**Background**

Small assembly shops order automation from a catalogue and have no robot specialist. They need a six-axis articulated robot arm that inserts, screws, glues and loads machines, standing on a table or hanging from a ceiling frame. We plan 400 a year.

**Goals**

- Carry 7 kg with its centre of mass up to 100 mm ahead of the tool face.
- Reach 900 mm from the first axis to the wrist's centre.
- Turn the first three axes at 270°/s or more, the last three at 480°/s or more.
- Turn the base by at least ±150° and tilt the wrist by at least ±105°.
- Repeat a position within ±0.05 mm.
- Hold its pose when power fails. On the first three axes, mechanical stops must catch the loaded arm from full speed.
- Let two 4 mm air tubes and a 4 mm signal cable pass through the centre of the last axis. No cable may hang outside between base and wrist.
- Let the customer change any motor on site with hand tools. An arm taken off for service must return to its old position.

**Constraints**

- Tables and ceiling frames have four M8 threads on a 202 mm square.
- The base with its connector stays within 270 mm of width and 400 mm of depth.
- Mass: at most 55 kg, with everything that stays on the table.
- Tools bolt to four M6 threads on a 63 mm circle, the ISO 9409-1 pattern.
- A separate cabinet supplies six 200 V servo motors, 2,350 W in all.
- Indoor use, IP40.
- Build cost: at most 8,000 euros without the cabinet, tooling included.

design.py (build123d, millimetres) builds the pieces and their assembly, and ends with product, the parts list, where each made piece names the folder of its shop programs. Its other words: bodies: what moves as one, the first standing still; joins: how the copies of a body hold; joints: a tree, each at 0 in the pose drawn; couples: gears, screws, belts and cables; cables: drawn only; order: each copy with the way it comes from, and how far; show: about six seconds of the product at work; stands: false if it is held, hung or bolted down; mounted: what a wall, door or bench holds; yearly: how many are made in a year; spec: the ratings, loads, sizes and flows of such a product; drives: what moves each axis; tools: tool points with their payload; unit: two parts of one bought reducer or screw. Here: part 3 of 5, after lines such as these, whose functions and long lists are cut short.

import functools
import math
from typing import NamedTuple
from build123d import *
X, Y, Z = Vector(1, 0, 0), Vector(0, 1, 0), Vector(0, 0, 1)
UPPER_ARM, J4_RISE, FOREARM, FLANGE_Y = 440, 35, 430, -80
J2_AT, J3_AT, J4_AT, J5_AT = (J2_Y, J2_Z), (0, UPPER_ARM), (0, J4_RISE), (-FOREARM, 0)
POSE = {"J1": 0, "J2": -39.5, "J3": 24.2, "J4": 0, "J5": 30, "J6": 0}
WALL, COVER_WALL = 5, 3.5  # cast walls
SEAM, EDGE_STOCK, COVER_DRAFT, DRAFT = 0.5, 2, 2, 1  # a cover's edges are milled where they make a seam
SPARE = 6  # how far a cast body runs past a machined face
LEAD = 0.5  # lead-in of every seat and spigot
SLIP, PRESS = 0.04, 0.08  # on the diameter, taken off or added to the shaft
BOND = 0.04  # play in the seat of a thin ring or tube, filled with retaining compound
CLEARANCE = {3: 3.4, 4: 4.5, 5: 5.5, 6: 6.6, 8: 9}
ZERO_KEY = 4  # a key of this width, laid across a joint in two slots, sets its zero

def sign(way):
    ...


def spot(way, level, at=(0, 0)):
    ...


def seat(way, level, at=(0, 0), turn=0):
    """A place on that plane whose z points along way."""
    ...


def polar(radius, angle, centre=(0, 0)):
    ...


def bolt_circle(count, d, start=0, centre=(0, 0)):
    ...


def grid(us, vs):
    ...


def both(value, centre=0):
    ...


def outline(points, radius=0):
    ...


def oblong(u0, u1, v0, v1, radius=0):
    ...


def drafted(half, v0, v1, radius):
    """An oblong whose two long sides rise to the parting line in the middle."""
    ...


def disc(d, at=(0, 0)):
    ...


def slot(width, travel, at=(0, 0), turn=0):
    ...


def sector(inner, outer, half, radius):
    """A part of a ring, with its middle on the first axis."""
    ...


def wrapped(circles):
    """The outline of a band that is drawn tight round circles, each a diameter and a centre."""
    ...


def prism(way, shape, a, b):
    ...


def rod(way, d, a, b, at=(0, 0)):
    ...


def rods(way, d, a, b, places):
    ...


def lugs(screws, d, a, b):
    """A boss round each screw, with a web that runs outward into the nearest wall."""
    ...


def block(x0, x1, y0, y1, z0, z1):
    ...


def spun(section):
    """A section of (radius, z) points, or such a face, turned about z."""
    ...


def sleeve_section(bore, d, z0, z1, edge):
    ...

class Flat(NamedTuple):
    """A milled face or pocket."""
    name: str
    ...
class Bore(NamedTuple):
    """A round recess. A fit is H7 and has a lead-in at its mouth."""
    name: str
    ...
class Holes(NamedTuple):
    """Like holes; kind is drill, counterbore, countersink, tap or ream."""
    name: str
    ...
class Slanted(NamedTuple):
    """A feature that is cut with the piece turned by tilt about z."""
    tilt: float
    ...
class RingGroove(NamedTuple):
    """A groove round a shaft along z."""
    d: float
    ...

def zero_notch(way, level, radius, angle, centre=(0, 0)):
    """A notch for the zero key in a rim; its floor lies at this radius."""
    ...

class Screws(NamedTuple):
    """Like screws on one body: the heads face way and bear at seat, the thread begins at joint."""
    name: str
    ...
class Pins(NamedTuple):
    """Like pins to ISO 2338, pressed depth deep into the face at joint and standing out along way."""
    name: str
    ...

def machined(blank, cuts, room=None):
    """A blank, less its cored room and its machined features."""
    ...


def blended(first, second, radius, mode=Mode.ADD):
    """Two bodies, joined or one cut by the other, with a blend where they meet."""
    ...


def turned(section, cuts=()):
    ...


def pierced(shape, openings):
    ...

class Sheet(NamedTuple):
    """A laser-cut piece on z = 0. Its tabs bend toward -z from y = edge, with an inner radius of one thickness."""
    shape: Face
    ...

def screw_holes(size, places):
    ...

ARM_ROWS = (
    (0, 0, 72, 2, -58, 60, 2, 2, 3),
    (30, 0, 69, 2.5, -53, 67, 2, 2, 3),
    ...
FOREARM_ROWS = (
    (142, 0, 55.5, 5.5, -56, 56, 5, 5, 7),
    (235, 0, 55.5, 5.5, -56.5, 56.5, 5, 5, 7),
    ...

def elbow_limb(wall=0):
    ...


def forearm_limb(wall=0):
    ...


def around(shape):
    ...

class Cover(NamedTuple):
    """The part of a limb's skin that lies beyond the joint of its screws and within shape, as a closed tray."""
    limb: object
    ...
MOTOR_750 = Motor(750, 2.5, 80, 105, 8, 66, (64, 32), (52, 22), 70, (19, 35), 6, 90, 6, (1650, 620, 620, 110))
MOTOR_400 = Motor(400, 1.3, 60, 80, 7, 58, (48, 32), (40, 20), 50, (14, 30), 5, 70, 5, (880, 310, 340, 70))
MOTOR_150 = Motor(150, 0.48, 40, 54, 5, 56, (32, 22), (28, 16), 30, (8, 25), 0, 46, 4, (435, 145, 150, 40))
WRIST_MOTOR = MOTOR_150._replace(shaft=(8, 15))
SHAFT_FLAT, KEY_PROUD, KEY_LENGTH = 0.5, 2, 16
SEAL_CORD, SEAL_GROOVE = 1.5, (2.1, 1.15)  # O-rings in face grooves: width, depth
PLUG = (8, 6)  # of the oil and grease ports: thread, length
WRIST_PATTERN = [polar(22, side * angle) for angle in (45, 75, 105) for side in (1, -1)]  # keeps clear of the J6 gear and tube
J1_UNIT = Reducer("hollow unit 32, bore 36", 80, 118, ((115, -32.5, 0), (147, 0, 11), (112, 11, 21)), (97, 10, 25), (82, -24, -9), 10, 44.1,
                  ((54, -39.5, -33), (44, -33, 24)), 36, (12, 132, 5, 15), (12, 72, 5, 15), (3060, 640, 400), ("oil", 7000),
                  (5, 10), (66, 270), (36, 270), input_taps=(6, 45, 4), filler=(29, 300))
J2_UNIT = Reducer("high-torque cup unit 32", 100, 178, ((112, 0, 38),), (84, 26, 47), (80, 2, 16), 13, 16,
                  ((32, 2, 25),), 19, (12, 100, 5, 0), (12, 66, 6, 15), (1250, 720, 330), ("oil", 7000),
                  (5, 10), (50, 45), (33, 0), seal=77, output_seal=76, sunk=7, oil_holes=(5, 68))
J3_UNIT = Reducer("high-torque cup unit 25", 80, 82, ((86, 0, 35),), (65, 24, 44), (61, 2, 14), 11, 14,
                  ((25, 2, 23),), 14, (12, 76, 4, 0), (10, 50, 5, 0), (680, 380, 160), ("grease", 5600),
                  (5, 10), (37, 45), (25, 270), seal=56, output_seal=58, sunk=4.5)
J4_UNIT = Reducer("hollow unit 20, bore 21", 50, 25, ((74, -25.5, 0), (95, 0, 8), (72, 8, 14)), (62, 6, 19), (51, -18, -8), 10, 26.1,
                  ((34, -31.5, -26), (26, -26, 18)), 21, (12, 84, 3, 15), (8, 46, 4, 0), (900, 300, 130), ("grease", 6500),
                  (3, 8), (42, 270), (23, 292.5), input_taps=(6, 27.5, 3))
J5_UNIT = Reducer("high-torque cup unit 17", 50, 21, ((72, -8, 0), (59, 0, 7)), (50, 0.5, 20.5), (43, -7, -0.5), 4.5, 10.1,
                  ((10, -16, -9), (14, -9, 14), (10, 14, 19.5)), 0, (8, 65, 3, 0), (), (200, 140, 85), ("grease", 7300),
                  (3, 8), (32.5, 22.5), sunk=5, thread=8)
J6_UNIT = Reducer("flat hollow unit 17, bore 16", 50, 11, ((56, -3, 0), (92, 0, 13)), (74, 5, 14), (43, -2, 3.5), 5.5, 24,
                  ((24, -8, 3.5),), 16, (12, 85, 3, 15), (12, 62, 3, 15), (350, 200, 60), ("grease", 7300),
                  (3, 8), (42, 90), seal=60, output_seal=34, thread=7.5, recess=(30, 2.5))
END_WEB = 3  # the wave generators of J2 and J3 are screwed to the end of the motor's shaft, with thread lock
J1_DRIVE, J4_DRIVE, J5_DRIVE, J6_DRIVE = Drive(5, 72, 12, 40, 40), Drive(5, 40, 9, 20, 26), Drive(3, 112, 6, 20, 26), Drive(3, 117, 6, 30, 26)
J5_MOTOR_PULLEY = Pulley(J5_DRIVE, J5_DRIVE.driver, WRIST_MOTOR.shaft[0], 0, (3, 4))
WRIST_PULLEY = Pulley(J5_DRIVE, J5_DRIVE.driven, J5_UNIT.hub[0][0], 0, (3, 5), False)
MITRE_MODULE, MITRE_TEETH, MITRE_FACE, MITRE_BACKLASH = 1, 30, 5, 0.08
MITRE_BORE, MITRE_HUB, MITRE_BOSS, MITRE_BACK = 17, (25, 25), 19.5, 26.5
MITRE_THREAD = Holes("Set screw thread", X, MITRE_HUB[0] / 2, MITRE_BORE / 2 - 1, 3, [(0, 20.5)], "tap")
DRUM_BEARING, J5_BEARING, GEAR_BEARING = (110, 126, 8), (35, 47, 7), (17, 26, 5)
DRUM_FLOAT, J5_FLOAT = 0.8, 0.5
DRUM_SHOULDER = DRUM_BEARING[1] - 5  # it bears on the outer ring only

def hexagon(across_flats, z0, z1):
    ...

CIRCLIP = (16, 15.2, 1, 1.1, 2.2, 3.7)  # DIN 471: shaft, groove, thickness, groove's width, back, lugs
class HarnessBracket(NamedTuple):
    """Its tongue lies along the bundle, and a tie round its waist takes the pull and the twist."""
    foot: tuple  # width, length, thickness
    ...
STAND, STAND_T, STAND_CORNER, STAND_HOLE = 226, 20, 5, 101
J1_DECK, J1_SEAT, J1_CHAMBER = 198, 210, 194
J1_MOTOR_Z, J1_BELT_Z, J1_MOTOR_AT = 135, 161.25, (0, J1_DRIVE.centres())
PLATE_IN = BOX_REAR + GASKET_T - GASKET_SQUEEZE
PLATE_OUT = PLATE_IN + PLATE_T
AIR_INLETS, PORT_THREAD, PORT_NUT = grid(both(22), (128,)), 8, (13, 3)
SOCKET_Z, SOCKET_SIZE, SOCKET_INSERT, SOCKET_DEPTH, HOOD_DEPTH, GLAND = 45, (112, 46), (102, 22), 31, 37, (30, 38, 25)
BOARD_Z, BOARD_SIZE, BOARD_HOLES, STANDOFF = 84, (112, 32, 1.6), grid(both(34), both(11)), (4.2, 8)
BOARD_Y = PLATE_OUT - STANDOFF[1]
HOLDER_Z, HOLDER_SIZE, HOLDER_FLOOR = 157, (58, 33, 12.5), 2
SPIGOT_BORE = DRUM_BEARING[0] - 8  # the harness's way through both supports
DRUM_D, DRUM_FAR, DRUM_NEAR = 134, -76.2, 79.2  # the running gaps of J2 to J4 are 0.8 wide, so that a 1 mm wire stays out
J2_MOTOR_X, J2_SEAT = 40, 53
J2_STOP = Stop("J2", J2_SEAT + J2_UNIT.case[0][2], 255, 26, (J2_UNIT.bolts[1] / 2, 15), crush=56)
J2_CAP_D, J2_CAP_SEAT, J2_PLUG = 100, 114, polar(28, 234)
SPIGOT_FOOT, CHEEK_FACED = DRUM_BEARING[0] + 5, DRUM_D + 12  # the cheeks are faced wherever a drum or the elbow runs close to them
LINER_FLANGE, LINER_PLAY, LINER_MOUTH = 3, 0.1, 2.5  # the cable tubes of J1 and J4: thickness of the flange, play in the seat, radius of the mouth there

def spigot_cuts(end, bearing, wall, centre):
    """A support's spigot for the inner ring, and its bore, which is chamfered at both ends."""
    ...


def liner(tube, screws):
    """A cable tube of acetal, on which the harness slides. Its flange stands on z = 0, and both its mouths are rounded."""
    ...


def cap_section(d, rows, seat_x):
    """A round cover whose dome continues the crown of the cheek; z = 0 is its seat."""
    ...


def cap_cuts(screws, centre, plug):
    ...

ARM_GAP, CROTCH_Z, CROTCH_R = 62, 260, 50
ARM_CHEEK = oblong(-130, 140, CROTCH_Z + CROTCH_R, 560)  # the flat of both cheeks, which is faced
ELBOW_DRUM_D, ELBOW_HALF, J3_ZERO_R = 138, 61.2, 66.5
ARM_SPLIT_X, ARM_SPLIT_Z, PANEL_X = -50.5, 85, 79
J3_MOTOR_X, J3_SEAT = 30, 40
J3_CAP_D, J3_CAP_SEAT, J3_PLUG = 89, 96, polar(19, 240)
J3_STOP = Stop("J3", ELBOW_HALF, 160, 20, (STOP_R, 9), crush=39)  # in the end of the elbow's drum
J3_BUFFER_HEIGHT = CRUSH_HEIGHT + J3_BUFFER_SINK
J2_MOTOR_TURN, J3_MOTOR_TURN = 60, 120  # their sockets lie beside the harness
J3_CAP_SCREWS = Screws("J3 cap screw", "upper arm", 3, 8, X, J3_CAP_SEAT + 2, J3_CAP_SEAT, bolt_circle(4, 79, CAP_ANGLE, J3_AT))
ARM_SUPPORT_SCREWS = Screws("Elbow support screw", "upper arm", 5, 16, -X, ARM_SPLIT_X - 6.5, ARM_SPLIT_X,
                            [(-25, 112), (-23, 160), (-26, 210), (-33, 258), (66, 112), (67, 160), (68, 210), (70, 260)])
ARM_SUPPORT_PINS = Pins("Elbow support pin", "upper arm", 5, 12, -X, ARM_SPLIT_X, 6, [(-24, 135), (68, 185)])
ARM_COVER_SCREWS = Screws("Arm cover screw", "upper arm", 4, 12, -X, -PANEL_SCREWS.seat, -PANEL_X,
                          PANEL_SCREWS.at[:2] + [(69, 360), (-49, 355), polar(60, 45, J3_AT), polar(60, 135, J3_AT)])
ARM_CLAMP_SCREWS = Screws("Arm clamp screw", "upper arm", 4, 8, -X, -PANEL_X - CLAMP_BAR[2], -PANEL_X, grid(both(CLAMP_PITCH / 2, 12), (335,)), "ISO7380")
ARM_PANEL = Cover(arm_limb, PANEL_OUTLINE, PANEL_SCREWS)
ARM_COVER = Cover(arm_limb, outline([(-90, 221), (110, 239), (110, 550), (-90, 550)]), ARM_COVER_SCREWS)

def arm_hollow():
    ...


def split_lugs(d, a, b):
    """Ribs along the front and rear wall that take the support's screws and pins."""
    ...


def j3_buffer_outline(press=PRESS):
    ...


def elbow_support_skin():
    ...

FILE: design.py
@functools.cache
def elbow_support_room():
    with BuildPart() as room:
        add(arm_hollow())
        add(block(-150, ARM_SPLIT_X + SPARE, -150, 150, ARM_SPLIT_Z + 10, 600), mode=Mode.INTERSECT)
        add(split_lugs(16, -150, 0), mode=Mode.SUBTRACT)
        add(lugs(ARM_COVER_SCREWS, 13, -150, -ARM_GAP) + rods(X, 11, -150, -ARM_GAP, ARM_CLAMP_SCREWS.at), mode=Mode.SUBTRACT)
        add(rod(X, SPIGOT_BORE - 2 * EDGE_STOCK, -ARM_GAP - 10, ARM_SPLIT_X + SPARE, J3_AT))
    return room.part


def elbow_support_cuts():
    return [
        Flat("Joint face", X, ARM_SPLIT_X), Flat("Lower edge", X, -68, oblong(-150, 150, 40, ARM_SPLIT_Z + 0.3)),
        *spigot_cuts(ARM_SPLIT_X, -ELBOW_HALF, -ARM_GAP - WALL, J3_AT), *ARM_SUPPORT_PINS.mating(), ARM_SUPPORT_SCREWS.clear(X),
        Flat("Cheek", X, -ARM_GAP, pierced(ARM_CHEEK, disc(SPIGOT_FOOT, J3_AT)), SPARE),
        ARM_COVER.recess("Cover seat"), ARM_SUPPORT_SCREWS.sunk(30), ARM_COVER_SCREWS.tapped(), ARM_CLAMP_SCREWS.tapped()]


def make_elbow_support():
    return machined(elbow_support_skin(), elbow_support_cuts(), elbow_support_room())


def make_arm_panel():
    return machined(ARM_PANEL.skin(), ARM_PANEL.cuts(), ARM_PANEL.room())


def make_arm_cover():
    return machined(ARM_COVER.skin(), ARM_COVER.cuts(), ARM_COVER.room())


def j3_cap():
    return cap_section(J3_CAP_D, ARM_ROWS, J3_CAP_SEAT), cap_cuts(J3_CAP_SCREWS, J3_AT, J3_PLUG)


def make_j3_cap():
    return turned(*j3_cap())


def make_j2_dog():
    return J2_STOP.dog()


def make_j3_dog():
    return J3_STOP.dog()


def make_j3_buffer():
    with BuildPart() as buffer:
        extrude(j3_buffer_outline(), amount=J3_BUFFER_HEIGHT, dir=Z)
    return buffer.part


# ---------------------------------------------------------------- Elbow: the origin is on J3
ELBOW_FRONT, ELBOW_COVER_Z, ELBOW_OPENING = -147.7, 89, 50
ELBOW_NOTCHES, NOTCH_X, NOTCH_WIDTH = {-106: 86, -41: 79}, 54.5, 7  # they run down the sides from the cover's screws: place and lower end; their floor
J4_SEAT, J4_BULKHEAD = -133, -123
J4_OUTPUT = J4_SEAT - J4_UNIT.output[2]
J4_MOTOR_Y, J4_BELT_Y, J4_MOTOR_X = -77, -94.75, -23.5
J4_MOTOR_AT = (J4_MOTOR_X, J4_RISE + math.sqrt(J4_DRIVE.centres() ** 2 - J4_MOTOR_X ** 2))
J4_BRACKET_T, J4_LEDGE, J4_TAB = 4, 84, (13, 44, 24)
J4_TRAVEL = 3  # of the motor to each side, which moves the belt's centres by 1.6; the cover's lug beside it is milled back for this
J3_DOG_BOSS = 45
J4_ZERO = (58, 7.5)  # the slot across the seam under J4: its floor, its length in each link
J3_CASE_CUTS = [J3_UNIT.counterbores(J3_UNIT.bolt_holes())]

J3_MOTOR_SCREWS = Screws("J3 motor screw", "elbow", 5, 16, -X, J3_MOTOR_X - MOTOR_400.flange, J3_MOTOR_X, MOTOR_400.holes(turn=J3_MOTOR_TURN))
J3_UNIT_SCREWS = Screws("J3 reducer screw", "elbow", 4, 40, X, J3_SEAT + J3_UNIT.case[0][2] - J3_UNIT.sunk, J3_SEAT, J3_UNIT.bolt_holes())
J3_DOG_SCREWS = J3_STOP.dog_screws("elbow", 16, ELBOW_HALF - J3_STOP.sink)
J3_CASE_PIN = J3_UNIT.case_pin("J3", "elbow", X, J3_SEAT)
J4_CASE_PIN = J4_UNIT.case_pin("J4", "elbow", -Y, J4_SEAT, J4_AT)
J3_END_SCREW = Screws("J3 shaft screw", "J3 rotor", 5, 12, Z, MOTOR_400.shaft[1] + END_WEB, MOTOR_400.shaft[1], [(0, 0)])
J4_UNIT_SCREWS = Screws("J4 reducer screw", "elbow", 3, 16, -Y, J4_SEAT - J4_UNIT.case[1][2], J4_SEAT, J4_UNIT.bolt_holes(J4_AT))
J4_MOTOR_SCREWS = Screws("J4 motor screw", "elbow", 4, 10, Y, J4_MOTOR_Y + MOTOR_150.flange, J4_MOTOR_Y, MOTOR_150.holes(J4_MOTOR_AT))
J4_BRACKET_SCREWS = Screws("J4 bracket screw", "elbow", 4, 10, Z, J4_LEDGE + J4_BRACKET_T, J4_LEDGE, grid((21, 36), (-59,)))
ELBOW_COVER_SCREWS = Screws("Elbow cover screw", "elbow", 3, 8, Z, ELBOW_COVER_Z + 2.5, ELBOW_COVER_Z, grid(both(50.5), (*ELBOW_NOTCHES, 18)))
ELBOW_COVER = Cover(elbow_limb, oblong(-90, 90, -131, 27), ELBOW_COVER_SCREWS)


@functools.cache
def elbow_skin():
    return blended(elbow_limb(), rod(X, ELBOW_DRUM_D, *both(ELBOW_HALF + SPARE)), 5)


@functools.cache
def elbow_room():
    with BuildPart() as room:
        add(elbow_limb(WALL))
        add(prism(X, outline([(J4_BULKHEAD, -70), (44, -70), (44, 68), (34, 86), (34, 120), (J4_BULKHEAD, 120)]), -70, 70), mode=Mode.INTERSECT)
        add(block(*both(ELBOW_OPENING), J4_BULKHEAD, 24, 70, 120))
        add(rod(X, ELBOW_DRUM_D - 2 * WALL - 1, *both(ELBOW_HALF - WALL - 2)))
        add([rod(X, J3_UNIT.case[0][0] + 11, J3_MOTOR_X - 2, 70), rod(X, DRUM_BEARING[1] + 9, -70, DRUM_BEARING[2] - ELBOW_HALF + 4)], mode=Mode.SUBTRACT)
        add(prism(X, Rot(0, 0, J3_STOP.angle) * sector(40, 65, J3_STOP.half + 4, 4), J3_DOG_BOSS, 70), mode=Mode.SUBTRACT)
        add(block(J4_TAB[0], 70, -68, -50, J4_LEDGE - 8, J4_LEDGE + 2), mode=Mode.SUBTRACT)
        add(block(-70, 70, 23, 60, ELBOW_COVER_Z - 6, 120), mode=Mode.SUBTRACT)
        add([prism(Z, slot(9, 20, (x + math.copysign(10, x), y)), ELBOW_COVER_Z - 11, 120) for x, y in ELBOW_COVER_SCREWS.at], mode=Mode.SUBTRACT)
    return room.part


def side_notches(inner, levels):
    return [Flat("Screw notch", Z, level, slot(NOTCH_WIDTH, 20, (x, y)), 25)
            for y, level in zip(ELBOW_NOTCHES, levels) for x in both(inner + NOTCH_WIDTH / 2 + 10)]

def elbow_cuts():
    drum_end, bearing = disc(ELBOW_DRUM_D + 24), DRUM_BEARING[2] - ELBOW_HALF
    motor_room = oblong(J4_MOTOR_X - J4_TRAVEL - MOTOR_150.frame / 2 - 1, J4_MOTOR_X, *both(16, max(ELBOW_NOTCHES)), 10.2)
    return [
        Flat("Far end of the drum", -X, -ELBOW_HALF, drum_end), Bore("Bearing seat", -X, -ELBOW_HALF, bearing, DRUM_BEARING[1] + BOND, fit=True),
        Bore("Motor way", -X, -ELBOW_HALF - SPARE, bearing + 5, DRUM_SHOULDER), Bore("Motor seat", -X, bearing + 4, J3_MOTOR_X, 83),
        Flat("Near end of the drum", X, ELBOW_HALF, drum_end), Bore("J3 reducer seat", X, ELBOW_HALF, J3_SEAT, J3_UNIT.case[0][0], fit=True),
        Bore("Motor pilot", X, J3_SEAT, J3_MOTOR_X - 3, MOTOR_400.pilot, fit=True),
        J3_UNIT_SCREWS.tapped_through(J3_MOTOR_X - 2), J3_MOTOR_SCREWS.tapped_through(J3_SEAT, X), J3_CASE_PIN.pressed(),
        J3_STOP.dog_seat(X, ELBOW_HALF), J3_DOG_SCREWS.tapped_through(J3_DOG_BOSS), zero_notch(X, ELBOW_HALF - 6, J3_ZERO_R, 0),
        Flat("Front face", -Y, ELBOW_FRONT), Bore("J4 recess", -Y, ELBOW_FRONT - SPARE - 1, J4_SEAT, J4_UNIT.case[1][0] + 2, J4_AT),
        Bore("J4 reducer seat", -Y, J4_SEAT, J4_BULKHEAD + 1, J4_UNIT.case[0][0], J4_AT, True), J4_UNIT_SCREWS.tapped_through(J4_BULKHEAD),
        J4_CASE_PIN.pressed(), zero_notch(-Y, ELBOW_FRONT + J4_ZERO[1], J4_ZERO[0], 270, J4_AT),
        ELBOW_COVER.recess("Cover seat"), Flat("Bracket seat", Z, J4_LEDGE, oblong(J4_TAB[0] - 8, J4_TAB[1] + J4_TRAVEL + 1, -76, -46, 4.2)),
        Flat("Motor room", Z, ELBOW_COVER_Z - 13, motor_room),
        ELBOW_COVER_SCREWS.tapped(), J4_BRACKET_SCREWS.tapped_through(J4_LEDGE - 8), *side_notches(NOTCH_X, ELBOW_NOTCHES.values())]


def make_elbow_housing():
    return machined(elbow_skin(), elbow_cuts(), elbow_room())


def elbow_cover_cuts():
    screws = ELBOW_COVER_SCREWS
    return [*ELBOW_COVER.cuts(), *side_notches(screws.at[-1][0] - NOTCH_WIDTH / 2, [screws.seat] * 2), *side_notches(NOTCH_X, [screws.joint - 0.5] * 2)]


def make_elbow_cover():
    return machined(ELBOW_COVER.skin(), elbow_cover_cuts(), ELBOW_COVER.room())


def motor_threads(thickness):
    return Holes("Motor threads", Z, thickness, -0.5, MOTOR_150.screw, MOTOR_150.holes(), "tap", True)


def j4_bracket():
    """The belt is tightened by sliding the bracket in the slots of its tab."""
    half, edge = MOTOR_150.frame / 2 + 0.5, J4_LEDGE - J4_MOTOR_AT[1] - J4_BRACKET_T
    x0, x1 = (x - J4_MOTOR_X for x in J4_TAB[:2])
    with BuildSketch() as plate:
        RectangleRounded(2 * half, 2 * half, 4)
        add(outline([(0, -half), (half + 8, -half), (x1, edge - 14), (x1, edge), (x0, edge), (x0, edge - 4), (0, edge - 4)]))
        Circle(MOTOR_150.pilot / 2 + 0.15, mode=Mode.SUBTRACT)
    slots = [slot(CLEARANCE[4], 2 * J4_TRAVEL, (x - J4_MOTOR_X, y - J4_MOTOR_Y - J4_BRACKET_T)) for x, y in J4_BRACKET_SCREWS.at]
    return Sheet(plate.face(), J4_BRACKET_T, edge, [pierced(oblong(x0, x1, 0, J4_TAB[2]), slots)], [motor_threads(J4_BRACKET_T)])


def make_j4_bracket():
    return j4_bracket().part()


# ---------------------------------------------------------------- Forearm: the origin is on J4, straight above J3
EXTENSION_REAR, FORE_SPLIT, FORE_COVER_X = -148.5, -235, 49
END_WALL, CABLE_WAY = 10, 56
J4_TUBE = (17, 20, 36, 73)
J4_HARNESS = HarnessBracket((12, 37, 2), grid((0,), (22, 32)), 3, (12, 18, 11, 9), 13)
EXTENSION_WINDOW, HARNESS_SINK = 45, 4  # half the opening under a cover; the bracket's pocket in the front face
FORK_SCREW_AT, FORK_SCREW_TILT, FORK_SCREW_GRIP = (30, 38), 30, 9  # where they cross the joint; they lean out of the side windows
FORK_GAP, FORK_CROTCH, FORK_R = 33.5, -345, 12
NOSE_D, NOSE_BACK, NOSE_FACE = 92, -46, -53
# The nose runs closer to the sides of its way than a casting holds, so they are cast with stock and milled.
NOSE_RELIEF, NOSE_CORNER = (NOSE_D / 2 + 1, 45, 100, 121.5), 3  # the nose's way between the cheeks: radius, from, to, angle; the corner at its floor
J5_SEAT, J5_POCKET = 39, 73.5
J5_ZERO = (3, 42)  # a pin of this size, pushed through the far cheek into the wrist's lug at this radius, sets J5 to zero
WRIST_MOTOR_X, WRIST_MOTOR_Z, J5_BELT_X, J6_BELT_X = 40, 23.5, 51.5, 49
J5_MOTOR_AT, J6_MOTOR_AT = ((math.sqrt(drive.centres() ** 2 - WRIST_MOTOR_Z ** 2) - FOREARM, WRIST_MOTOR_Z) for drive in (J5_DRIVE, J6_DRIVE))  # each on its own side
MOTOR_PLATE_SIZE, MOTOR_PLATE_SLOTS = (76, 44, 4), [(30, 11), (30, -11), (-30, -5)]  # the front screw lies inside the belt's loop
FORK_WINDOW = [(FORE_SPLIT, 51), (-300, 51), (-355, 48.5), (-405, 41), (-FOREARM, 37), (-FOREARM - 21, 29)]  # half the opening under a cover
MARK_HOLE = (4, 5)  # under the forearm, at the fork's seam: diameter, depth
SHAFT_PLUG, GAUGE_PLUG = (10, 14, 1.7), (3, 5, 2.4)  # hole, head, wall under the head
SHAFT_PLUG_X, SHAFT_DISH, GAUGE_PLUG_X, GAUGE_DISH, GAUGE_HOLE = 58.7, 21, 57.7, 8, (-367, 32)
# Inside, the cover is milled clear of the J5 belt and of the encoder that ends under it, over the motor's travel.
RELIEF_X, BELT_RELIEF, ENCODER_RELIEF = J5_BELT_X + J5_MOTOR_PULLEY.half() + 1, (26, 28), (28, 3)  # the floor; round both pulleys; width and travel
USER_PORTS = grid((-15, 0, 15), (0,))  # air, signals, air

J4_OUTPUT_SCREWS = Screws("J4 output screw", "forearm", 4, 14, -Y, J4_OUTPUT - 7, J4_OUTPUT, J4_UNIT.output_holes())
J4_TUBE_SCREWS = Screws("J4 tube screw", "forearm", 3, 8, -Y, J4_OUTPUT_SCREWS.seat - LINER_FLANGE, J4_OUTPUT_SCREWS.seat, bolt_circle(2, 28), "ISO7380")
J4_OUTPUT_PIN = J4_UNIT.output_pin("J4", "forearm", Y, J4_OUTPUT)
J4_HARNESS_SCREWS = Screws("J4 harness screw", "forearm", J4_HARNESS.screw, 8, -Y, FORE_SPLIT + HARNESS_SINK - J4_HARNESS.foot[2], FORE_SPLIT + HARNESS_SINK,
                           [(x, J4_HARNESS.offset() + back) for x, back in J4_HARNESS.holes], "ISO7380")


def fork_screws(name, side):
    """Their heads lie in the extension, where a straight driver reaches them through its side window."""
    tilt = side * FORK_SCREW_TILT
    x, y, _ = Vector(side * FORK_SCREW_AT[0], FORE_SPLIT).rotate(Axis.Z, tilt)
    return Screws(name, "forearm", 5, 20, Y, y + FORK_SCREW_GRIP, y, grid((x,), both(FORK_SCREW_AT[1])), tilt=tilt)


NEAR_FORK_SCREWS, FAR_FORK_SCREWS = fork_screws("Near fork screw", 1), fork_screws("Far fork screw", -1)
FORK_PINS = Pins("Fork pin", "forearm", 5, 12, -Y, FORE_SPLIT, 6, grid(both(42), (0,)))
EXTENSION_COVER_SCREWS = Screws("Near extension cover screw", "forearm", 3, 10, X, FORE_COVER_X + 3.5, FORE_COVER_X,
                                grid((EXTENSION_REAR - 5, FORE_SPLIT + 5), both(49)))
# The heads lie deep in the fork's covers, so that the foremost has a whole seat where the nose curves away.
FORK_COVER_SCREWS = Screws("Near fork cover screw", "forearm", 3, 8, X, FORE_COVER_X + 1.5, FORE_COVER_X,
                           grid((FORE_SPLIT - 5,), both(49)) + grid((-356,), both(48)) + [polar(39.5, 180, J5_AT)])
FAR_EXTENSION_COVER_SCREWS = EXTENSION_COVER_SCREWS.far_side("Far extension cover screw")
FAR_FORK_COVER_SCREWS = FORK_COVER_SCREWS.far_side("Far fork cover screw")
J6_MOTOR_SCREWS = Screws("J6 motor screw", "forearm", 4, 10, -X, WRIST_MOTOR_X - WRIST_MOTOR.flange, WRIST_MOTOR_X, WRIST_MOTOR.holes(J6_MOTOR_AT))
J6_PLATE_SCREWS = Screws("J6 plate screw", "forearm", 4, 10, X, WRIST_MOTOR_X + MOTOR_PLATE_SIZE[2], WRIST_MOTOR_X,
                         [(J6_MOTOR_AT[0] + y, WRIST_MOTOR_Z + z) for y, z in MOTOR_PLATE_SLOTS])
J5_MOTOR_SCREWS = J6_MOTOR_SCREWS._replace(at=WRIST_MOTOR.holes(J5_MOTOR_AT)).far_side("J5 motor screw")
J5_PLATE_SCREWS = J6_PLATE_SCREWS.far_side("J5 plate screw")
BEARING_CAP_SCREWS = Screws("Bearing cap screw", "forearm", 3, 8, X, J5_SEAT - J5_UNIT.case[0][1] - J5_UNIT.sunk, J5_SEAT, J5_UNIT.bolt_holes(J5_AT))
J5_UNIT_SCREWS = BEARING_CAP_SCREWS.far_side("J5 reducer screw")
J5_CASE_PIN = J5_UNIT.case_pin("J5", "forearm", -X, -J5_SEAT, J5_AT)
J5_CASE_CUTS = [J5_UNIT.counterbores(J5_UNIT.bolt_holes(), -Z)]
EXTENSION_COVER = Cover(forearm_limb, oblong(FORE_SPLIT - SEAM / 2, EXTENSION_REAR + SEAM, -80, 80), EXTENSION_COVER_SCREWS)
FORK_COVER = Cover(forearm_limb, oblong(-520, FORE_SPLIT + SEAM / 2, -80, 80), FORK_COVER_SCREWS)


@functools.cache
def extension_skin():
    with BuildPart() as skin:
        add(forearm_limb())
        add(block(-80, 80, FORE_SPLIT - SPARE, EXTENSION_REAR + SPARE, -80, 80), mode=Mode.INTERSECT)
    return skin.part


@functools.cache
def extension_room():
    front, rear = FORE_SPLIT + END_WALL, EXTENSION_REAR - END_WALL + 2
    with BuildPart() as room:
        add(forearm_limb(WALL))
        add(block(*both(FORE_COVER_X - WALL), front, rear, -80, 80), mode=Mode.INTERSECT)
        add(prism(X, oblong(front + 5, rear - 7, *both(EXTENSION_WINDOW), 6), -70, 70))
        add(rod(Y, J4_UNIT.output[0] + 10, J4_OUTPUT_SCREWS.seat - 2, rear + 1), mode=Mode.SUBTRACT)
    return room.part


def fork_screw_seats(screws):
    """Drilled on through the slanted face."""
    return [Slanted(screws.tilt, screws.sunk(24)), Slanted(screws.tilt, screws.clear()._replace(level=screws.joint - 3))]


def fork_screw_threads(screws):
    return Slanted(screws.tilt, screws._replace(joint=screws.joint + 2).tapped_through(screws.joint - END_WALL - 3))


def extension_cuts():
    pocket = oblong(*both(J4_HARNESS.foot[0] / 2 + 0.5), 0, J4_HARNESS.offset() + J4_HARNESS.foot[1] + 0.5, 3.2)
    return [
        Flat("Rear face", Y, EXTENSION_REAR), Bore("J4 pilot", Y, EXTENSION_REAR, J4_OUTPUT, J4_UNIT.output[0], fit=True), J4_OUTPUT_SCREWS.clear(Y),
        J4_TUBE_SCREWS.tapped_through(J4_OUTPUT, Y), J4_OUTPUT_PIN.pressed(), zero_notch(Y, EXTENSION_REAR - J4_ZERO[1], J4_ZERO[0], 270),
        Flat("Front face", -Y, FORE_SPLIT), Bore("Cable way", -Y, FORE_SPLIT - SPARE, FORE_SPLIT + END_WALL + 1, CABLE_WAY + 1),
        Bore("Screw seat", -Y, FORE_SPLIT + END_WALL, J4_OUTPUT_SCREWS.seat, CABLE_WAY),
        Bore("Tube seat", -Y, J4_OUTPUT_SCREWS.seat, J4_OUTPUT + 1, J4_TUBE[1], fit=True), FORK_PINS.pressed(),
        Flat("Bracket seat", -Y, J4_HARNESS_SCREWS.joint, pocket), J4_HARNESS_SCREWS.tapped_through(FORE_SPLIT + END_WALL),
        Flat("Near cover seat", X, FORE_COVER_X), EXTENSION_COVER_SCREWS.tapped(), Flat("Far cover seat", -X, -FORE_COVER_X), FAR_EXTENSION_COVER_SCREWS.tapped(),
        *fork_screw_seats(NEAR_FORK_SCREWS), *fork_screw_seats(FAR_FORK_SCREWS)]


def make_forearm_extension():
    return machined(extension_skin(), extension_cuts(), extension_room())


def make_extension_cover():
    return machined(EXTENSION_COVER.skin(), EXTENSION_COVER.cuts(), EXTENSION_COVER.room())


def make_j4_tube():
    return turned(*liner(J4_TUBE, J4_TUBE_SCREWS))


def make_harness_bracket():
    return J4_HARNESS.sheet().part()


def fork_gap(wall=0):
    return oblong(*both(FORK_GAP + wall), -520, FORK_CROTCH + wall, FORK_R + wall)


def nose_section(wall=0, stock=0):
    """The floor and one side of the nose's way, with J5 at zero: three corners, from the inside outward."""
    r, start, end, _ = NOSE_RELIEF
    hub, rim = Vector(FORK_GAP - 1, wall - DUST_RING[0] / 2 - 0.5), Vector(r + wall, wall - start)
    rim -= (rim - hub) * (stock / (rim.X - hub.X))
    return hub, rim, Vector(rim.X, -end)


def nose_way(wall=0, stock=0):
    """What the wrist's nose sweeps between the two ends of J5."""
    (hub, rim, top), angle = nose_section(wall, stock), NOSE_RELIEF[3]
    with BuildSketch() as half:
        Polygon((0, top.Y), top, rim, hub, (0, hub.Y), align=None)
        fillet(half.vertices().sort_by_distance(rim)[0], NOSE_CORNER + wall)
    with BuildPart() as way:
        with BuildSketch(Plane.XY.rotated((-angle, 0, 0))):
            add(half.sketch)
            mirror(about=Plane.YZ)
        revolve(axis=Axis.X, revolution_arc=2 * angle)
        add([Rot(side * angle, 0, 0) * Solid.revolve(half.face(), side * 180, Axis.Y) for side in (1, -1)])
    return Pos(0, -FOREARM, 0) * way.part


@functools.cache
def fork_skin(stock=EDGE_STOCK):
    """With this stock on the cheeks in the nose's way. Its end in the crotch, which the nose doesn't reach, is cast to size."""
    with BuildPart() as skin:
        add(forearm_limb())
        add(block(-80, 80, -520, FORE_SPLIT + SPARE, -80, 80), mode=Mode.INTERSECT)
        add(nose_way(stock=stock), mode=Mode.SUBTRACT)
        if stock:
            add(nose_way() & block(*both(FORK_GAP - SPARE), *both(FORK_R, FORK_CROTCH), -80, 80), mode=Mode.SUBTRACT)
    return skin.part


@functools.cache
def fork_room():
    motor_y, rear = J6_MOTOR_AT[0], FORE_SPLIT - END_WALL
    with BuildPart() as room:
        add(forearm_limb(WALL))
        add([prism(X, outline(FORK_WINDOW + [(y, -z) for y, z in FORK_WINDOW[::-1]]), side * 40, side * 70) for side in (1, -1)])
        add(block(-80, 80, -FOREARM - 20, rear, -80, 80), mode=Mode.INTERSECT)
        add(prism(Z, fork_gap(J5_SEAT + 2 - FORK_GAP), -80, 80), mode=Mode.SUBTRACT)
        add(nose_way(3), mode=Mode.SUBTRACT)
        for side in (1, -1):  # two webs carry the motor plates; a window behind each motor's tail lets the fingers at its plugs
            add(block(*sorted((side * (WRIST_MOTOR_X - 6), side * (WRIST_MOTOR_X + 2))), FORK_CROTCH - 5, rear + 1, -80, 80), mode=Mode.SUBTRACT)
            add(prism(X, oblong(motor_y, rear - 4, *sorted((-side * 3, -side * 46)), 4), side * 30, side * 45))
        add(prism(X, oblong(*both(23.5, motor_y), -46, 46, 4), -45, 45))
        add([prism(X, slot(9, 20, (y, z + math.copysign(10, z)), 90), -70, 70) for y, z in FORK_COVER_SCREWS.at[2:4]], mode=Mode.SUBTRACT)
        add(rod(Y, CABLE_WAY + 1, rear - 1, FORE_SPLIT + SPARE))
    return room.part


def fork_cuts():
    belly = FOREARM_ROWS[1][4] - FOREARM_ROWS[1][6]
    cuts = [Flat("Rear face", Y, FORE_SPLIT), *FORK_PINS.mating(), fork_screw_threads(NEAR_FORK_SCREWS), fork_screw_threads(FAR_FORK_SCREWS),
            Flat("Upper half of the gap", Z, -0.5, fork_gap()), Flat("Lower half of the gap", -Z, 0.5, fork_gap()),
            Holes("Mark", -Z, belly, belly + MARK_HOLE[1], MARK_HOLE[0], [(0, FORE_SPLIT - 5)]),
            Holes("Port threads", Y, FORK_CROTCH + 8, FORK_CROTCH - 0.5, 10, USER_PORTS, "tap", True)]
    for way, cover, plate, unit in ((X, FORK_COVER_SCREWS, J6_PLATE_SCREWS, BEARING_CAP_SCREWS), (-X, FAR_FORK_COVER_SCREWS, J5_PLATE_SCREWS, J5_UNIT_SCREWS)):
        side = sign(way)
        cuts += [Flat("Cover seat", way, side * FORE_COVER_X),
                 Flat("Motor plate seat", way, side * WRIST_MOTOR_X, oblong(*both(MOTOR_PLATE_SIZE[0] / 2 + 2, J6_MOTOR_AT[0]), -47, 47, 5.2)),
                 Bore("J5 pocket", way, side * 70, side * J5_SEAT, J5_POCKET, J5_AT),
                 Bore("J5 seat", way, side * J5_SEAT, side * (FORK_GAP - 3), J5_UNIT.case[1][0], J5_AT, True),
                 cover.tapped(), plate.tapped_through(side * (WRIST_MOTOR_X - 6)), unit.tapped_through(side * FORK_GAP)]
    return [*cuts, J5_CASE_PIN.pressed(-FORK_GAP), Holes("Zero hole", -X, -J5_SEAT - 2, 0.5 - FORK_GAP, J5_ZERO[0], [polar(J5_ZERO[1], 0, J5_AT)], "ream", True)]


def make_forearm_fork():
    return machined(fork_skin(0), fork_cuts(), fork_room())


def fork_cover_skin():
    crest, seat_r = sum(FOREARM_ROWS[-1][2:4]), SHAFT_PLUG[1] / 2
    dish = spun([(0, SHAFT_PLUG_X + 0.5), (seat_r, SHAFT_PLUG_X + 0.5), (SHAFT_DISH / 2, crest), (0, crest + 1)])
    return FORK_COVER.skin() - seat(X, 0, J5_AT) * dish


def fork_cover_room():
    return FORK_COVER.room() - rod(X, SHAFT_DISH + 1, SHAFT_PLUG_X - COVER_WALL, 70, J5_AT)


def fork_cover_cuts():
    """Two plugged holes: the large one shows the pulley's shaft, the small one the belt."""
    crest, back = sum(FOREARM_ROWS[-1][2:4]), SHAFT_PLUG_X - SHAFT_PLUG[2]
    reliefs = {"Belt relief": wrapped(list(zip(BELT_RELIEF, (J5_MOTOR_AT, J5_AT)))), "Encoder relief": slot(*ENCODER_RELIEF, (J5_MOTOR_AT[0], -WRIST_MOTOR_Z))}
    return [*FORK_COVER.cuts(), *(Flat(name, -X, RELIEF_X, shape, RELIEF_X - FORE_COVER_X) for name, shape in reliefs.items()),
            Bore("Back of the plug's seat", -X, FORE_COVER_X, back, SHAFT_DISH + 3, J5_AT),
            Holes("Plug seat", X, crest, SHAFT_PLUG_X, SHAFT_PLUG[1] + 0.5, [J5_AT], "counterbore"), Holes("Shaft access", X, SHAFT_PLUG_X, back - 0.5, SHAFT_PLUG[0], [J5_AT]),
            Holes("Gauge plug seat", X, crest, GAUGE_PLUG_X, GAUGE_DISH, [GAUGE_HOLE], "counterbore"), Holes("Gauge hole", X, GAUGE_PLUG_X, back - 4, GAUGE_PLUG[0], [GAUGE_HOLE])]


def make_fork_cover():
    return machined(fork_cover_skin(), fork_cover_cuts(), fork_cover_room())


@functools.cache
def make_blanking_plug(hole, head, wall):
    """Its head seats on z = 0, where a blade lifts it; its body is tight in the hole, and its bead lies behind the wall."""
    r, big = hole / 2, head / 2
    return turned([(0, -wall - 1), (r - 0.3, -wall - 1), (r + 0.4, -wall - 0.4), (r + 0.1, -wall), (r + 0.1, 0), (big - 0.4, 0), (big, 0.4), (big - 0.3, 1), (0, 1)])


MOTOR_PLATE = Sheet(pierced(oblong(*both(MOTOR_PLATE_SIZE[0] / 2), *both(MOTOR_PLATE_SIZE[1] / 2), 6),
                            [disc(WRIST_MOTOR.pilot + 0.3), *(slot(CLEARANCE[4], 3, at) for at in MOTOR_PLATE_SLOTS)]),
                    MOTOR_PLATE_SIZE[2], cuts=[motor_threads(MOTOR_PLATE_SIZE[2])])


def make_motor_plate():
    return MOTOR_PLATE.part()


@functools.cache
def make_port(bore):
    """A bulkhead fitting or socket, M10 x 1; it bears on z = 0."""
    with BuildPart() as port:
        add([rod(Z, 10, -PORT_THREAD, 0), rod(Z, 8, -PORT_THREAD - 4, 0), Rot(0, 0, 30) * hexagon(12, 0, 3), rod(Z, 9.8, 3, 8)])
        add([rod(Z, bore, 2, 8), rod(Z, 4, -PORT_THREAD - 4, -PORT_THREAD - 2 if bore > 4 else 2)], mode=Mode.SUBTRACT)
    return port.part


def make_port_nut():
    with BuildPart() as nut:
        add(hexagon(PORT_NUT[0], 0, PORT_NUT[1]))
        add(rod(Z, 10, 0, PORT_NUT[1]), mode=Mode.SUBTRACT)
    return nut.part


# ---------------------------------------------------------------- Wrist: the origin is its centre, the flange faces -y
WRIST_HALF, BARREL_R, NECK_HALF, WRIST_BELLY = 29, 33, 28.5, -30
DUST_RING = (78, 33, 56, 27.5)  # outside, outer face, lip, its end
# The gears run in grease. Two lip seals and two O-rings shut their room; the sleeves' flanges and the plug are set with sealant.
SLEEVE_FLANGE, SLEEVE_PILOT, SLEEVE_END, GEAR_ROOM, GEAR_FLOOR = (51, 3), 4, 44, 34, 9
PINION_SEAL, TUBE_SEAL, TUBE_SEAL_Y, GREASE_PORT = (18, 24, 3), (12, 22, 7), 30.5, (0, -13)  # shaft, outside, width
SLEEVE_LIP = SLEEVE_END - PINION_SEAL[2] - 1
GEAR_BEARINGS = (MITRE_BACK, SLEEVE_LIP - GEAR_BEARING[2])
SHAFT_START, COLLAR, SEAL_LAND = 13, 19.5, SLEEVE_LIP + 0.8
ZERO_LUG = (10, 20)  # width, its inner face
J5_OUTPUT = J5_UNIT.output[2] - J5_SEAT
J6_OUTPUT = NOSE_FACE - J6_UNIT.output[2]
FLANGE_D, FLANGE_T, FLANGE_RECESS, J6_ZERO = 76, J6_OUTPUT - FLANGE_Y, (40, 6), -60  # the recess centres the tool, H7: diameter, depth
TOOL_CIRCLE = 63  # the bolt circle of ISO 9409-1-63-4-M6
TOOL_PIN = polar(TOOL_CIRCLE / 2, 45)  # midway between two threads, in the place of a flange screw
TUBE_SINK = FLANGE_RECESS[1] + 1.5  # from the tool face to the seat of the tube's flange, which ends flush with the recess's floor
J6_TUBE = (10, TUBE_SEAL[0], 14, BARREL_R - FLANGE_Y - TUBE_SINK)
NOSE_SEAM, RECESS_HOLES = (3, 0.6), (1.5, 21, 2)  # the seam round the bright ring: place, width; four holes in the flange's recess: diameter, circle, depth
NOSE_HOLES = (30, 2.5)  # a jacking hole in the face of the bright ring, and a vent in its rim: angle, diameter
WRIST_COVER_Y, WRIST_COVER_SIZE = -6, (40, 38, 2)

WRIST_SCREWS = Screws("Wrist screw", "wrist", 3, 55, X, MITRE_BACK + SLEEVE_FLANGE[1], J5_OUTPUT, WRIST_PATTERN)
SLEEVE_SCREWS = Screws("Gear sleeve screw", "wrist", 3, 8, -Y, -WRIST_SCREWS.seat, -MITRE_BACK, WRIST_PATTERN)
J6_UNIT_SCREWS = Screws("J6 reducer screw", "wrist", 3, 20, -Y, NOSE_FACE - J6_UNIT.case[1][2], NOSE_FACE, J6_UNIT.bolt_holes())
J6_CASE_PIN = J6_UNIT.case_pin("J6", "wrist", -Y, NOSE_FACE)
J6_CASE_CUTS = [Flat("Zero slot", Z, J6_UNIT.case[1][2] - 2, slot(ZERO_KEY, 10, polar(NOSE_D / 2, J6_ZERO), J6_ZERO)), RingGroove(NOSE_D - 1, *NOSE_SEAM),
                Holes("Jacking hole", Z, J6_UNIT.case[1][2], 0, NOSE_HOLES[1], [polar(J6_UNIT.bolts[1] / 2, NOSE_HOLES[0])]),
                Slanted(-NOSE_HOLES[0], Holes("Vent", X, NOSE_D / 2, NOSE_D / 2 - 1.5, NOSE_HOLES[1], [(0, 5)]))]
WRIST_COVER_SCREWS = Screws("Wrist cover screw", "wrist", 3, 6, -Z, WRIST_BELLY - WRIST_COVER_SIZE[2], WRIST_BELLY, grid(both(14), both(14, WRIST_COVER_Y)))
FLANGE_SCREWS = Screws("Flange screw", "flange", 3, 10, -Y, J6_OUTPUT - 5, J6_OUTPUT, [at for at in J6_UNIT.output_holes() if math.dist(at, TOOL_PIN) > 1])


@functools.cache
def wrist_skin():
    tangent = math.degrees(math.atan2(NECK_HALF, NOSE_BACK) - math.acos(BARREL_R / math.hypot(NECK_HALF, NOSE_BACK)))
    with BuildPart() as skin:
        with BuildSketch(Plane.YZ):
            with BuildLine():
                Polyline(polar(BARREL_R, tangent), (NOSE_BACK, NECK_HALF), (NOSE_BACK, -NECK_HALF), polar(BARREL_R, -tangent))
                ThreePointArc(polar(BARREL_R, -tangent), (BARREL_R, 0), polar(BARREL_R, tangent))
            make_face()
        extrude(amount=WRIST_HALF + SPARE, both=True)
        add(prism(X, slot(ZERO_LUG[0], 16, (J5_ZERO[1] - 8, 0)), -WRIST_HALF - SPARE, 0) & prism(Y, Rot(0, 0, 90) * drafted(ZERO_LUG[0], ZERO_LUG[1], 50, 0), 0, 60))
        add(prism(Y, Rot(0, 0, 90) * drafted(BARREL_R + 1, *both(WRIST_HALF + 2), 0), -60, 60), mode=Mode.INTERSECT)
        add(rod(Y, NOSE_D + 2 * EDGE_STOCK, NOSE_FACE - SPARE, 0)
            & prism(X, outline([(-70, -49), (NOSE_BACK, -49), (NOSE_BACK + 3, 0), (NOSE_BACK, 49), (-70, 49)]), -50, 50))
    return skin.part


def wrist_cuts():
    flats, middle = oblong(NOSE_BACK, 70, -80, 80), (MITRE_BACK + J5_OUTPUT) / 2
    return [
        Flat("Nose face", -Y, NOSE_FACE), Flat("Nose rim", -Y, NOSE_BACK + 4, around(disc(NOSE_D))), zero_notch(-Y, NOSE_BACK + 2, NOSE_D / 2 - 2.5, J6_ZERO),
        Bore("J6 pilot", -Y, NOSE_FACE, NOSE_FACE + 4, J6_UNIT.case[0][0], fit=True),
        Bore("J6 sleeve seat", -Y, NOSE_FACE + 4, -MITRE_BACK, SLEEVE_FLANGE[0] + 0.5), Bore("J6 gear room", -Y, -MITRE_BACK, -GEAR_FLOOR, GEAR_ROOM, fit=True),
        Holes("Tube way", -Y, -GEAR_FLOOR, BARREL_R + 0.5, J6_TUBE[1] + 1, [(0, 0)]), SLEEVE_SCREWS.tapped(), J6_UNIT_SCREWS.tapped_through(NOSE_BACK + 2.5),
        J6_CASE_PIN.pressed(), Bore("Seal face", Y, BARREL_R + 1, TUBE_SEAL_Y, TUBE_SEAL[1] + 10),
        Bore("Seal seat", Y, TUBE_SEAL_Y, TUBE_SEAL_Y - TUBE_SEAL[2] - 0.5, TUBE_SEAL[1], fit=True),
        Flat("Near flat", X, WRIST_HALF, flats), Bore("Near dust ring seat", X, WRIST_HALF, DUST_RING[3], DUST_RING[2], fit=True),
        Bore("Pinion sleeve seat", X, DUST_RING[3], MITRE_BACK, SLEEVE_FLANGE[0] + 0.5), Bore("Pinion room", X, MITRE_BACK, GEAR_FLOOR, GEAR_ROOM, fit=True),
        Holes("Wrist screw holes", X, MITRE_BACK, middle - 1, CLEARANCE[3], WRIST_PATTERN),
        Flat("Far flat", -X, -WRIST_HALF, flats), Bore("Far dust ring seat", -X, -WRIST_HALF, -DUST_RING[3], DUST_RING[2], fit=True),
        Bore("J5 output seat", -X, -DUST_RING[3], J5_OUTPUT, J5_UNIT.output[0], fit=True),
        Holes("Wrist screw holes", -X, J5_OUTPUT, middle + 1, CLEARANCE[3], WRIST_PATTERN),
        Holes("Zero hole", -X, -WRIST_HALF, 0.5 - ZERO_LUG[1], J5_ZERO[0], [(J5_ZERO[1], 0)], "ream", True),
        Flat("Cover seat", -Z, WRIST_BELLY, oblong(-50, 50, -34, 40)), WRIST_COVER_SCREWS.tapped(),
        Holes("Grease port", -Z, WRIST_BELLY, -GEAR_ROOM / 2 + 1, PLUG[0], [GREASE_PORT], "tap", True)]


def make_wrist_body():
    return machined(wrist_skin(), wrist_cuts())


WRIST_COVER = Sheet(pierced(oblong(*both(WRIST_COVER_SIZE[0] / 2), *both(WRIST_COVER_SIZE[1] / 2, WRIST_COVER_Y), 5), screw_holes(3, WRIST_COVER_SCREWS.at)),
                    WRIST_COVER_SIZE[2])


def make_wrist_cover():
    return WRIST_COVER.part()


# The turned pieces of the wrist: z is the distance from its centre.
def dust_ring_section():
    big, face, lip, end = DUST_RING[0] / 2, DUST_RING[1], (DUST_RING[2] + PRESS) / 2, DUST_RING[3]
    bore, relief = SLEEVE_FLANGE[0] / 2 + 0.25, J5_UNIT.case[1][0] / 2 + 0.5
    return [(bore, end), (lip - 0.3, end), (lip, end + 0.3), (lip, WRIST_HALF), (big - LEAD, WRIST_HALF), (big, WRIST_HALF + LEAD), (big, face),
            (relief, face), (relief, face - 1.5), (bore, face - 1.5)]


def make_dust_ring():
    return turned(dust_ring_section())


def gear_sleeve_section():
    """Its pilot centres it in the gear's room, and its flange only seats."""
    flange, top, bore, spigot = SLEEVE_FLANGE[0] / 2, MITRE_BACK + SLEEVE_FLANGE[1], (GEAR_BEARING[1] + BOND) / 2, (J5_BEARING[0] - SLIP) / 2
    pilot, start, shoulder, seal = (GEAR_ROOM - SLIP) / 2, MITRE_BACK - SLEEVE_PILOT, FORK_GAP - J5_FLOAT, PINION_SEAL[1] / 2
    return [(bore + LEAD, start), (pilot - LEAD, start), (pilot, start + LEAD), (pilot, MITRE_BACK), (flange - 0.3, MITRE_BACK), (flange, MITRE_BACK + 0.3),
            (flange, top), (spigot + 1.2, top), (spigot + 1.2, shoulder), (spigot, shoulder), (spigot, SLEEVE_END - LEAD), (spigot - LEAD, SLEEVE_END),
            (seal + 0.3, SLEEVE_END), (seal, SLEEVE_END - 0.3), (seal, SLEEVE_LIP + 1), (seal - 1, SLEEVE_LIP + 1), (seal - 1, SLEEVE_LIP),
            (bore, SLEEVE_LIP), (bore, start + LEAD)]


SLEEVE_CUTS = [Holes("Screw holes", Z, MITRE_BACK + SLEEVE_FLANGE[1], MITRE_BACK - 0.5, CLEARANCE[3], WRIST_PATTERN)]


def make_gear_sleeve():
    return turned(gear_sleeve_section(), SLEEVE_CUTS)


def bearing_spacer_section():
    return sleeve_section(GEAR_BEARING[1] - 3.5, GEAR_BEARING[1] - 0.1, GEAR_BEARINGS[0] + GEAR_BEARING[2], GEAR_BEARINGS[1], 0.3)


def make_bearing_spacer():
    return turned(bearing_spacer_section())


def gear_shaft(bore, d, start, end, stock=0):
    """A mitre gear's shaft: the gear and the collar hold its two bearings between them. Beyond the land for the seal it ends in a journal of d, with a flat."""
    r, land, journal = GEAR_BEARING[0] / 2, PINION_SEAL[0] / 2, d / 2
    section = [(bore / 2, SHAFT_START), (r - LEAD, SHAFT_START), (r, SHAFT_START + LEAD), (r, SLEEVE_LIP), (COLLAR / 2, SLEEVE_LIP), (COLLAR / 2, SEAL_LAND),
               (land + stock, SEAL_LAND), (land + stock, start - 1 - 2.5 * stock), (land - 0.4, start), (journal, start),
               (journal, end - LEAD), (journal - LEAD, end), (bore / 2, end)]
    return section, [Flat("Flat for the gear's screw", X, r - SHAFT_FLAT, oblong(-30, 30, *both(3.5, MITRE_THREAD.at[0][1]))),
                     Flat("Flat of the journal", X, journal - SHAFT_FLAT, oblong(-30, 30, start + 0.01, end + 20), SHAFT_FLAT + 0.5)]


def pinion_shaft(stock=0):
    """The seal runs at 6.4 m/s: its land is induction hardened, and plunge ground without lead to Ra 0.4. It is turned with this stock."""
    return gear_shaft(0, WRIST_PULLEY.bore, *both(WRIST_PULLEY.half(), J6_BELT_X), stock)


J6_GROOVE = RingGroove(CIRCLIP[1], J6_UNIT.hub[0][2] - NOSE_FACE, CIRCLIP[3])  # its circlip holds the wave generator against the shoulder


def j6_shaft():
    return gear_shaft(J6_TUBE[1] + 1, J6_UNIT.bore - 0.02, J6_UNIT.hub[0][1] - NOSE_FACE, J6_GROOVE.start + J6_GROOVE.width + 1.8)


def make_pinion_shaft():
    return turned(*pinion_shaft())

def make_j6_shaft():
    section, flats = j6_shaft()
    return turned(section, [J6_GROOVE, *flats])


def bearing_cap():
    flange, body, bore, top = J5_UNIT.case[0][0] / 2, (J5_UNIT.case[1][0] - SLIP) / 2, (J5_BEARING[1] + BOND) / 2, BEARING_CAP_SCREWS.seat
    lip = FORK_GAP + J5_BEARING[2]
    section = [(bore + LEAD, FORK_GAP), (body - LEAD, FORK_GAP), (body, FORK_GAP + LEAD), (body, J5_SEAT), (flange, J5_SEAT), (flange, top - LEAD),
               (flange - LEAD, top), (bore - 2.5, top), (bore - 2.5, lip), (bore, lip), (bore, FORK_GAP + LEAD)]
    return section, [Holes("Screw holes", Z, top, J5_SEAT - 0.5, CLEARANCE[3], J5_UNIT.bolt_holes())]


def make_bearing_cap():
    return turned(*bearing_cap())


def tool_flange():
    """z = 0 lies on the output of J6."""
    big, pilot, bore, lip = FLANGE_D / 2, (J6_UNIT.recess[0] - SLIP) / 2, J6_TUBE[1] / 2, J6_TUBE[2] / 2 + 0.25
    recess, floor, sunk = FLANGE_RECESS[0] / 2, FLANGE_T - FLANGE_RECESS[1], FLANGE_T - TUBE_SINK
    section = [(bore, -2), (pilot - LEAD, -2), (pilot, -2 + LEAD), (pilot, 0), (big - LEAD, 0), (big, LEAD), (big, FLANGE_T - 1), (big - 1, FLANGE_T),
               (recess + LEAD, FLANGE_T), (recess, FLANGE_T - LEAD), (recess, floor), (lip, floor), (lip, sunk), (bore + 0.3, sunk), (bore, sunk - 0.3)]
    screws = FLANGE_SCREWS._replace(way=Z, seat=J6_OUTPUT - FLANGE_SCREWS.seat, joint=0)
    counterbores, threads = screws.sunk(FLANGE_T - screws.seat), Holes("Tool threads", Z, FLANGE_T, -0.5, 6, bolt_circle(4, TOOL_CIRCLE), "tap", True)
    return section, [counterbores, screws.clear(), threads, counterbores.broken(), threads.broken(),
                     Holes("Tool pin hole", Z, FLANGE_T, FLANGE_T - 8, 6, [TOOL_PIN], "ream"),
                     Holes("Holes in the recess", Z, floor, floor - RECESS_HOLES[2], RECESS_HOLES[0], bolt_circle(4, RECESS_HOLES[1])),
                     Flat("Zero slot", Z, FLANGE_T - 2, slot(ZERO_KEY, recess, polar(big, J6_ZERO), J6_ZERO))]


def make_tool_flange():
    return turned(*tool_flange())


def j6_tube_section():
    """Its flange stands on z = 0, and it is bonded in under it. It keeps its full size up to the lead-in for the seal."""
    bore, d, flange = (size / 2 for size in J6_TUBE[:3])
    fit, tip, end = d - BOND / 2, d - 0.4, -J6_TUBE[3]
    return [(bore + 0.3, end), (tip, end), (tip, end + 0.5), (fit, end + 1.5), (fit, 0), (flange, 0), (flange, 1.5), (bore + 1, 1.5), (bore, 0.5), (bore, end + 0.3)]


def make_j6_tube():
    return turned(j6_tube_section())


# ---------------------------------------------------------------- Places
BASE = Pos(0, 0, STAND_T)
ARM = BASE * Pos(0, *J2_AT) * Rot(POSE["J2"], 0, 0)
ELBOW = ARM * Pos(0, *J3_AT) * Rot(POSE["J3"], 0, 0)
FORE = ELBOW * Pos(0, 0, J4_RISE)
WRIST = FORE * Pos(0, *J5_AT) * Rot(POSE["J5"], 0, 0)
OVER = Rot(0, 180, 0)  # from the near side of the forearm to the far side


def belt_place(way, level, motor, driven):
    return Location(Plane(spot(way, level, motor), x_dir=spot(way, level, driven) - spot(way, level, motor), z_dir=way))


J1_BELT = BASE * belt_place(Z, J1_BELT_Z, J1_MOTOR_AT, (0, 0))
J4_BELT = ELBOW * belt_place(-Y, J4_BELT_Y, J4_MOTOR_AT, J4_AT)
J6_BELT = FORE * belt_place(X, J6_BELT_X, J6_MOTOR_AT, J5_AT)
J5_BELT = FORE * OVER * belt_place(X, J5_BELT_X, J5_MOTOR_AT, J5_AT)
MOTOR_PULLEY = {"J1": J1_BELT * J1_DRIVE.motor_pulley(), "J4": J4_BELT * J4_DRIVE.motor_pulley(),
                "J5": J5_BELT * J5_DRIVE.motor_pulley(), "J6": J6_BELT * J6_DRIVE.motor_pulley()}
J5_PULLEY, J6_PULLEY = J5_BELT * J5_DRIVE.driven_pulley(), J6_BELT * J6_DRIVE.driven_pulley()
JOINTS = list(POSE)
CARRIER = {"J1": "base", "J2": "upper arm", "J3": "elbow", "J4": "elbow", "J5": "forearm", "J6": "forearm"}  # the link that holds the motor
MOTOR = {"J1": MOTOR_750, "J2": MOTOR_750, "J3": MOTOR_400, "J4": MOTOR_150, "J5": WRIST_MOTOR, "J6": WRIST_MOTOR}
STATOR = {"J1": BASE * seat(Z, J1_MOTOR_Z, J1_MOTOR_AT, 180), "J2": ARM * seat(X, J2_MOTOR_X, turn=J2_MOTOR_TURN), "J3": ELBOW * seat(X, J3_MOTOR_X, turn=J3_MOTOR_TURN),
          "J4": ELBOW * seat(-Y, J4_MOTOR_Y, J4_MOTOR_AT, -90), "J5": FORE * OVER * seat(X, WRIST_MOTOR_X, J5_MOTOR_AT, -90),
          "J6": FORE * seat(X, WRIST_MOTOR_X, J6_MOTOR_AT, -90)}
UNIT = {"J1": J1_UNIT, "J2": J2_UNIT, "J3": J3_UNIT, "J4": J4_UNIT, "J5": J5_UNIT, "J6": J6_UNIT}
CASE = {"J1": BASE * seat(Z, J1_SEAT), "J2": ARM * seat(X, J2_SEAT), "J3": ELBOW * seat(X, J3_SEAT),
        "J4": ELBOW * seat(-Y, J4_SEAT, J4_AT), "J5": FORE * seat(X, -J5_SEAT, J5_AT), "J6": WRIST * seat(-Y, NOSE_FACE)}
OUTPUT = {**CASE, "J2": BASE * seat(X, J2_SEAT, J2_AT), "J3": ARM * seat(X, J3_SEAT, J3_AT), "J5": WRIST * seat(X, -J5_SEAT)}
PINION = J6_PULLEY * Pos(0, 0, -J6_BELT_X)
PINION_TURN = Plane(WRIST * seat(X, 0, turn=180)).x_dir.get_signed_angle(Plane(PINION).x_dir, X)
J6_GEAR = WRIST * seat(-Y, 0, turn=180 / MITRE_TEETH - PINION_TURN)
FRAME = {
    "base": BASE, "shoulder": BASE, "upper arm": ARM, "elbow": ELBOW, "forearm": FORE, "wrist": WRIST, "flange": WRIST,
    "J1 rotor": MOTOR_PULLEY["J1"] * Pos(0, 0, J1_MOTOR_Z - J1_BELT_Z), "J2 rotor": STATOR["J2"], "J3 rotor": STATOR["J3"],
    "J4 rotor": MOTOR_PULLEY["J4"] * Pos(0, 0, J4_BELT_Y - J4_MOTOR_Y),
    "J5 rotor": MOTOR_PULLEY["J5"] * Pos(0, 0, WRIST_MOTOR_X - J5_BELT_X), "J6 rotor": MOTOR_PULLEY["J6"] * Pos(0, 0, WRIST_MOTOR_X - J6_BELT_X),
    "J1 input": J1_BELT * J1_DRIVE.driven_pulley() * Pos(0, 0, J1_SEAT - J1_BELT_Z),
    "J4 input": J4_BELT * J4_DRIVE.driven_pulley() * Pos(0, 0, J4_BELT_Y - J4_SEAT),
    "J5 input": J5_PULLEY * Rot(180, 0, 0) * Pos(0, 0, J5_BELT_X - J5_SEAT),
    "J6 pinion": PINION, "J6 input": J6_GEAR * Pos(0, 0, -NOSE_FACE)}
PLATE = BASE * seat(-Y, PLATE_OUT)
CONNECTOR = BASE * seat(Y, PLATE_OUT, (0, SOCKET_Z))
BOARD = BASE * seat(-Y, BOARD_Y, (0, BOARD_Z))
HOLDER = BASE * seat(-Y, PLATE_IN, (0, HOLDER_Z))
J2_CAP, J3_CAP = BASE * seat(X, J2_CAP_SEAT, J2_AT), ARM * seat(X, J3_CAP_SEAT, J3_AT)
SUPPORT_BEARING = {"J2": ARM * seat(X, DRUM_FAR), "J3": ELBOW * seat(X, -ELBOW_HALF), "J5": WRIST * seat(X, FORK_GAP)}
SLEEVES = [WRIST * seat(X, 0), WRIST * seat(-Y, 0)]
TOOL_FLANGE = WRIST * seat(-Y, J6_OUTPUT)
SEAL_SINK = Pos(0, 0, SEAL_GROOVE[1] / 2)
PLUG_TOP = Pos(0, 0, PLUG[1] + 0.3)
PORTS = [FORE * seat(-Y, FORK_CROTCH, at) for at in USER_PORTS]
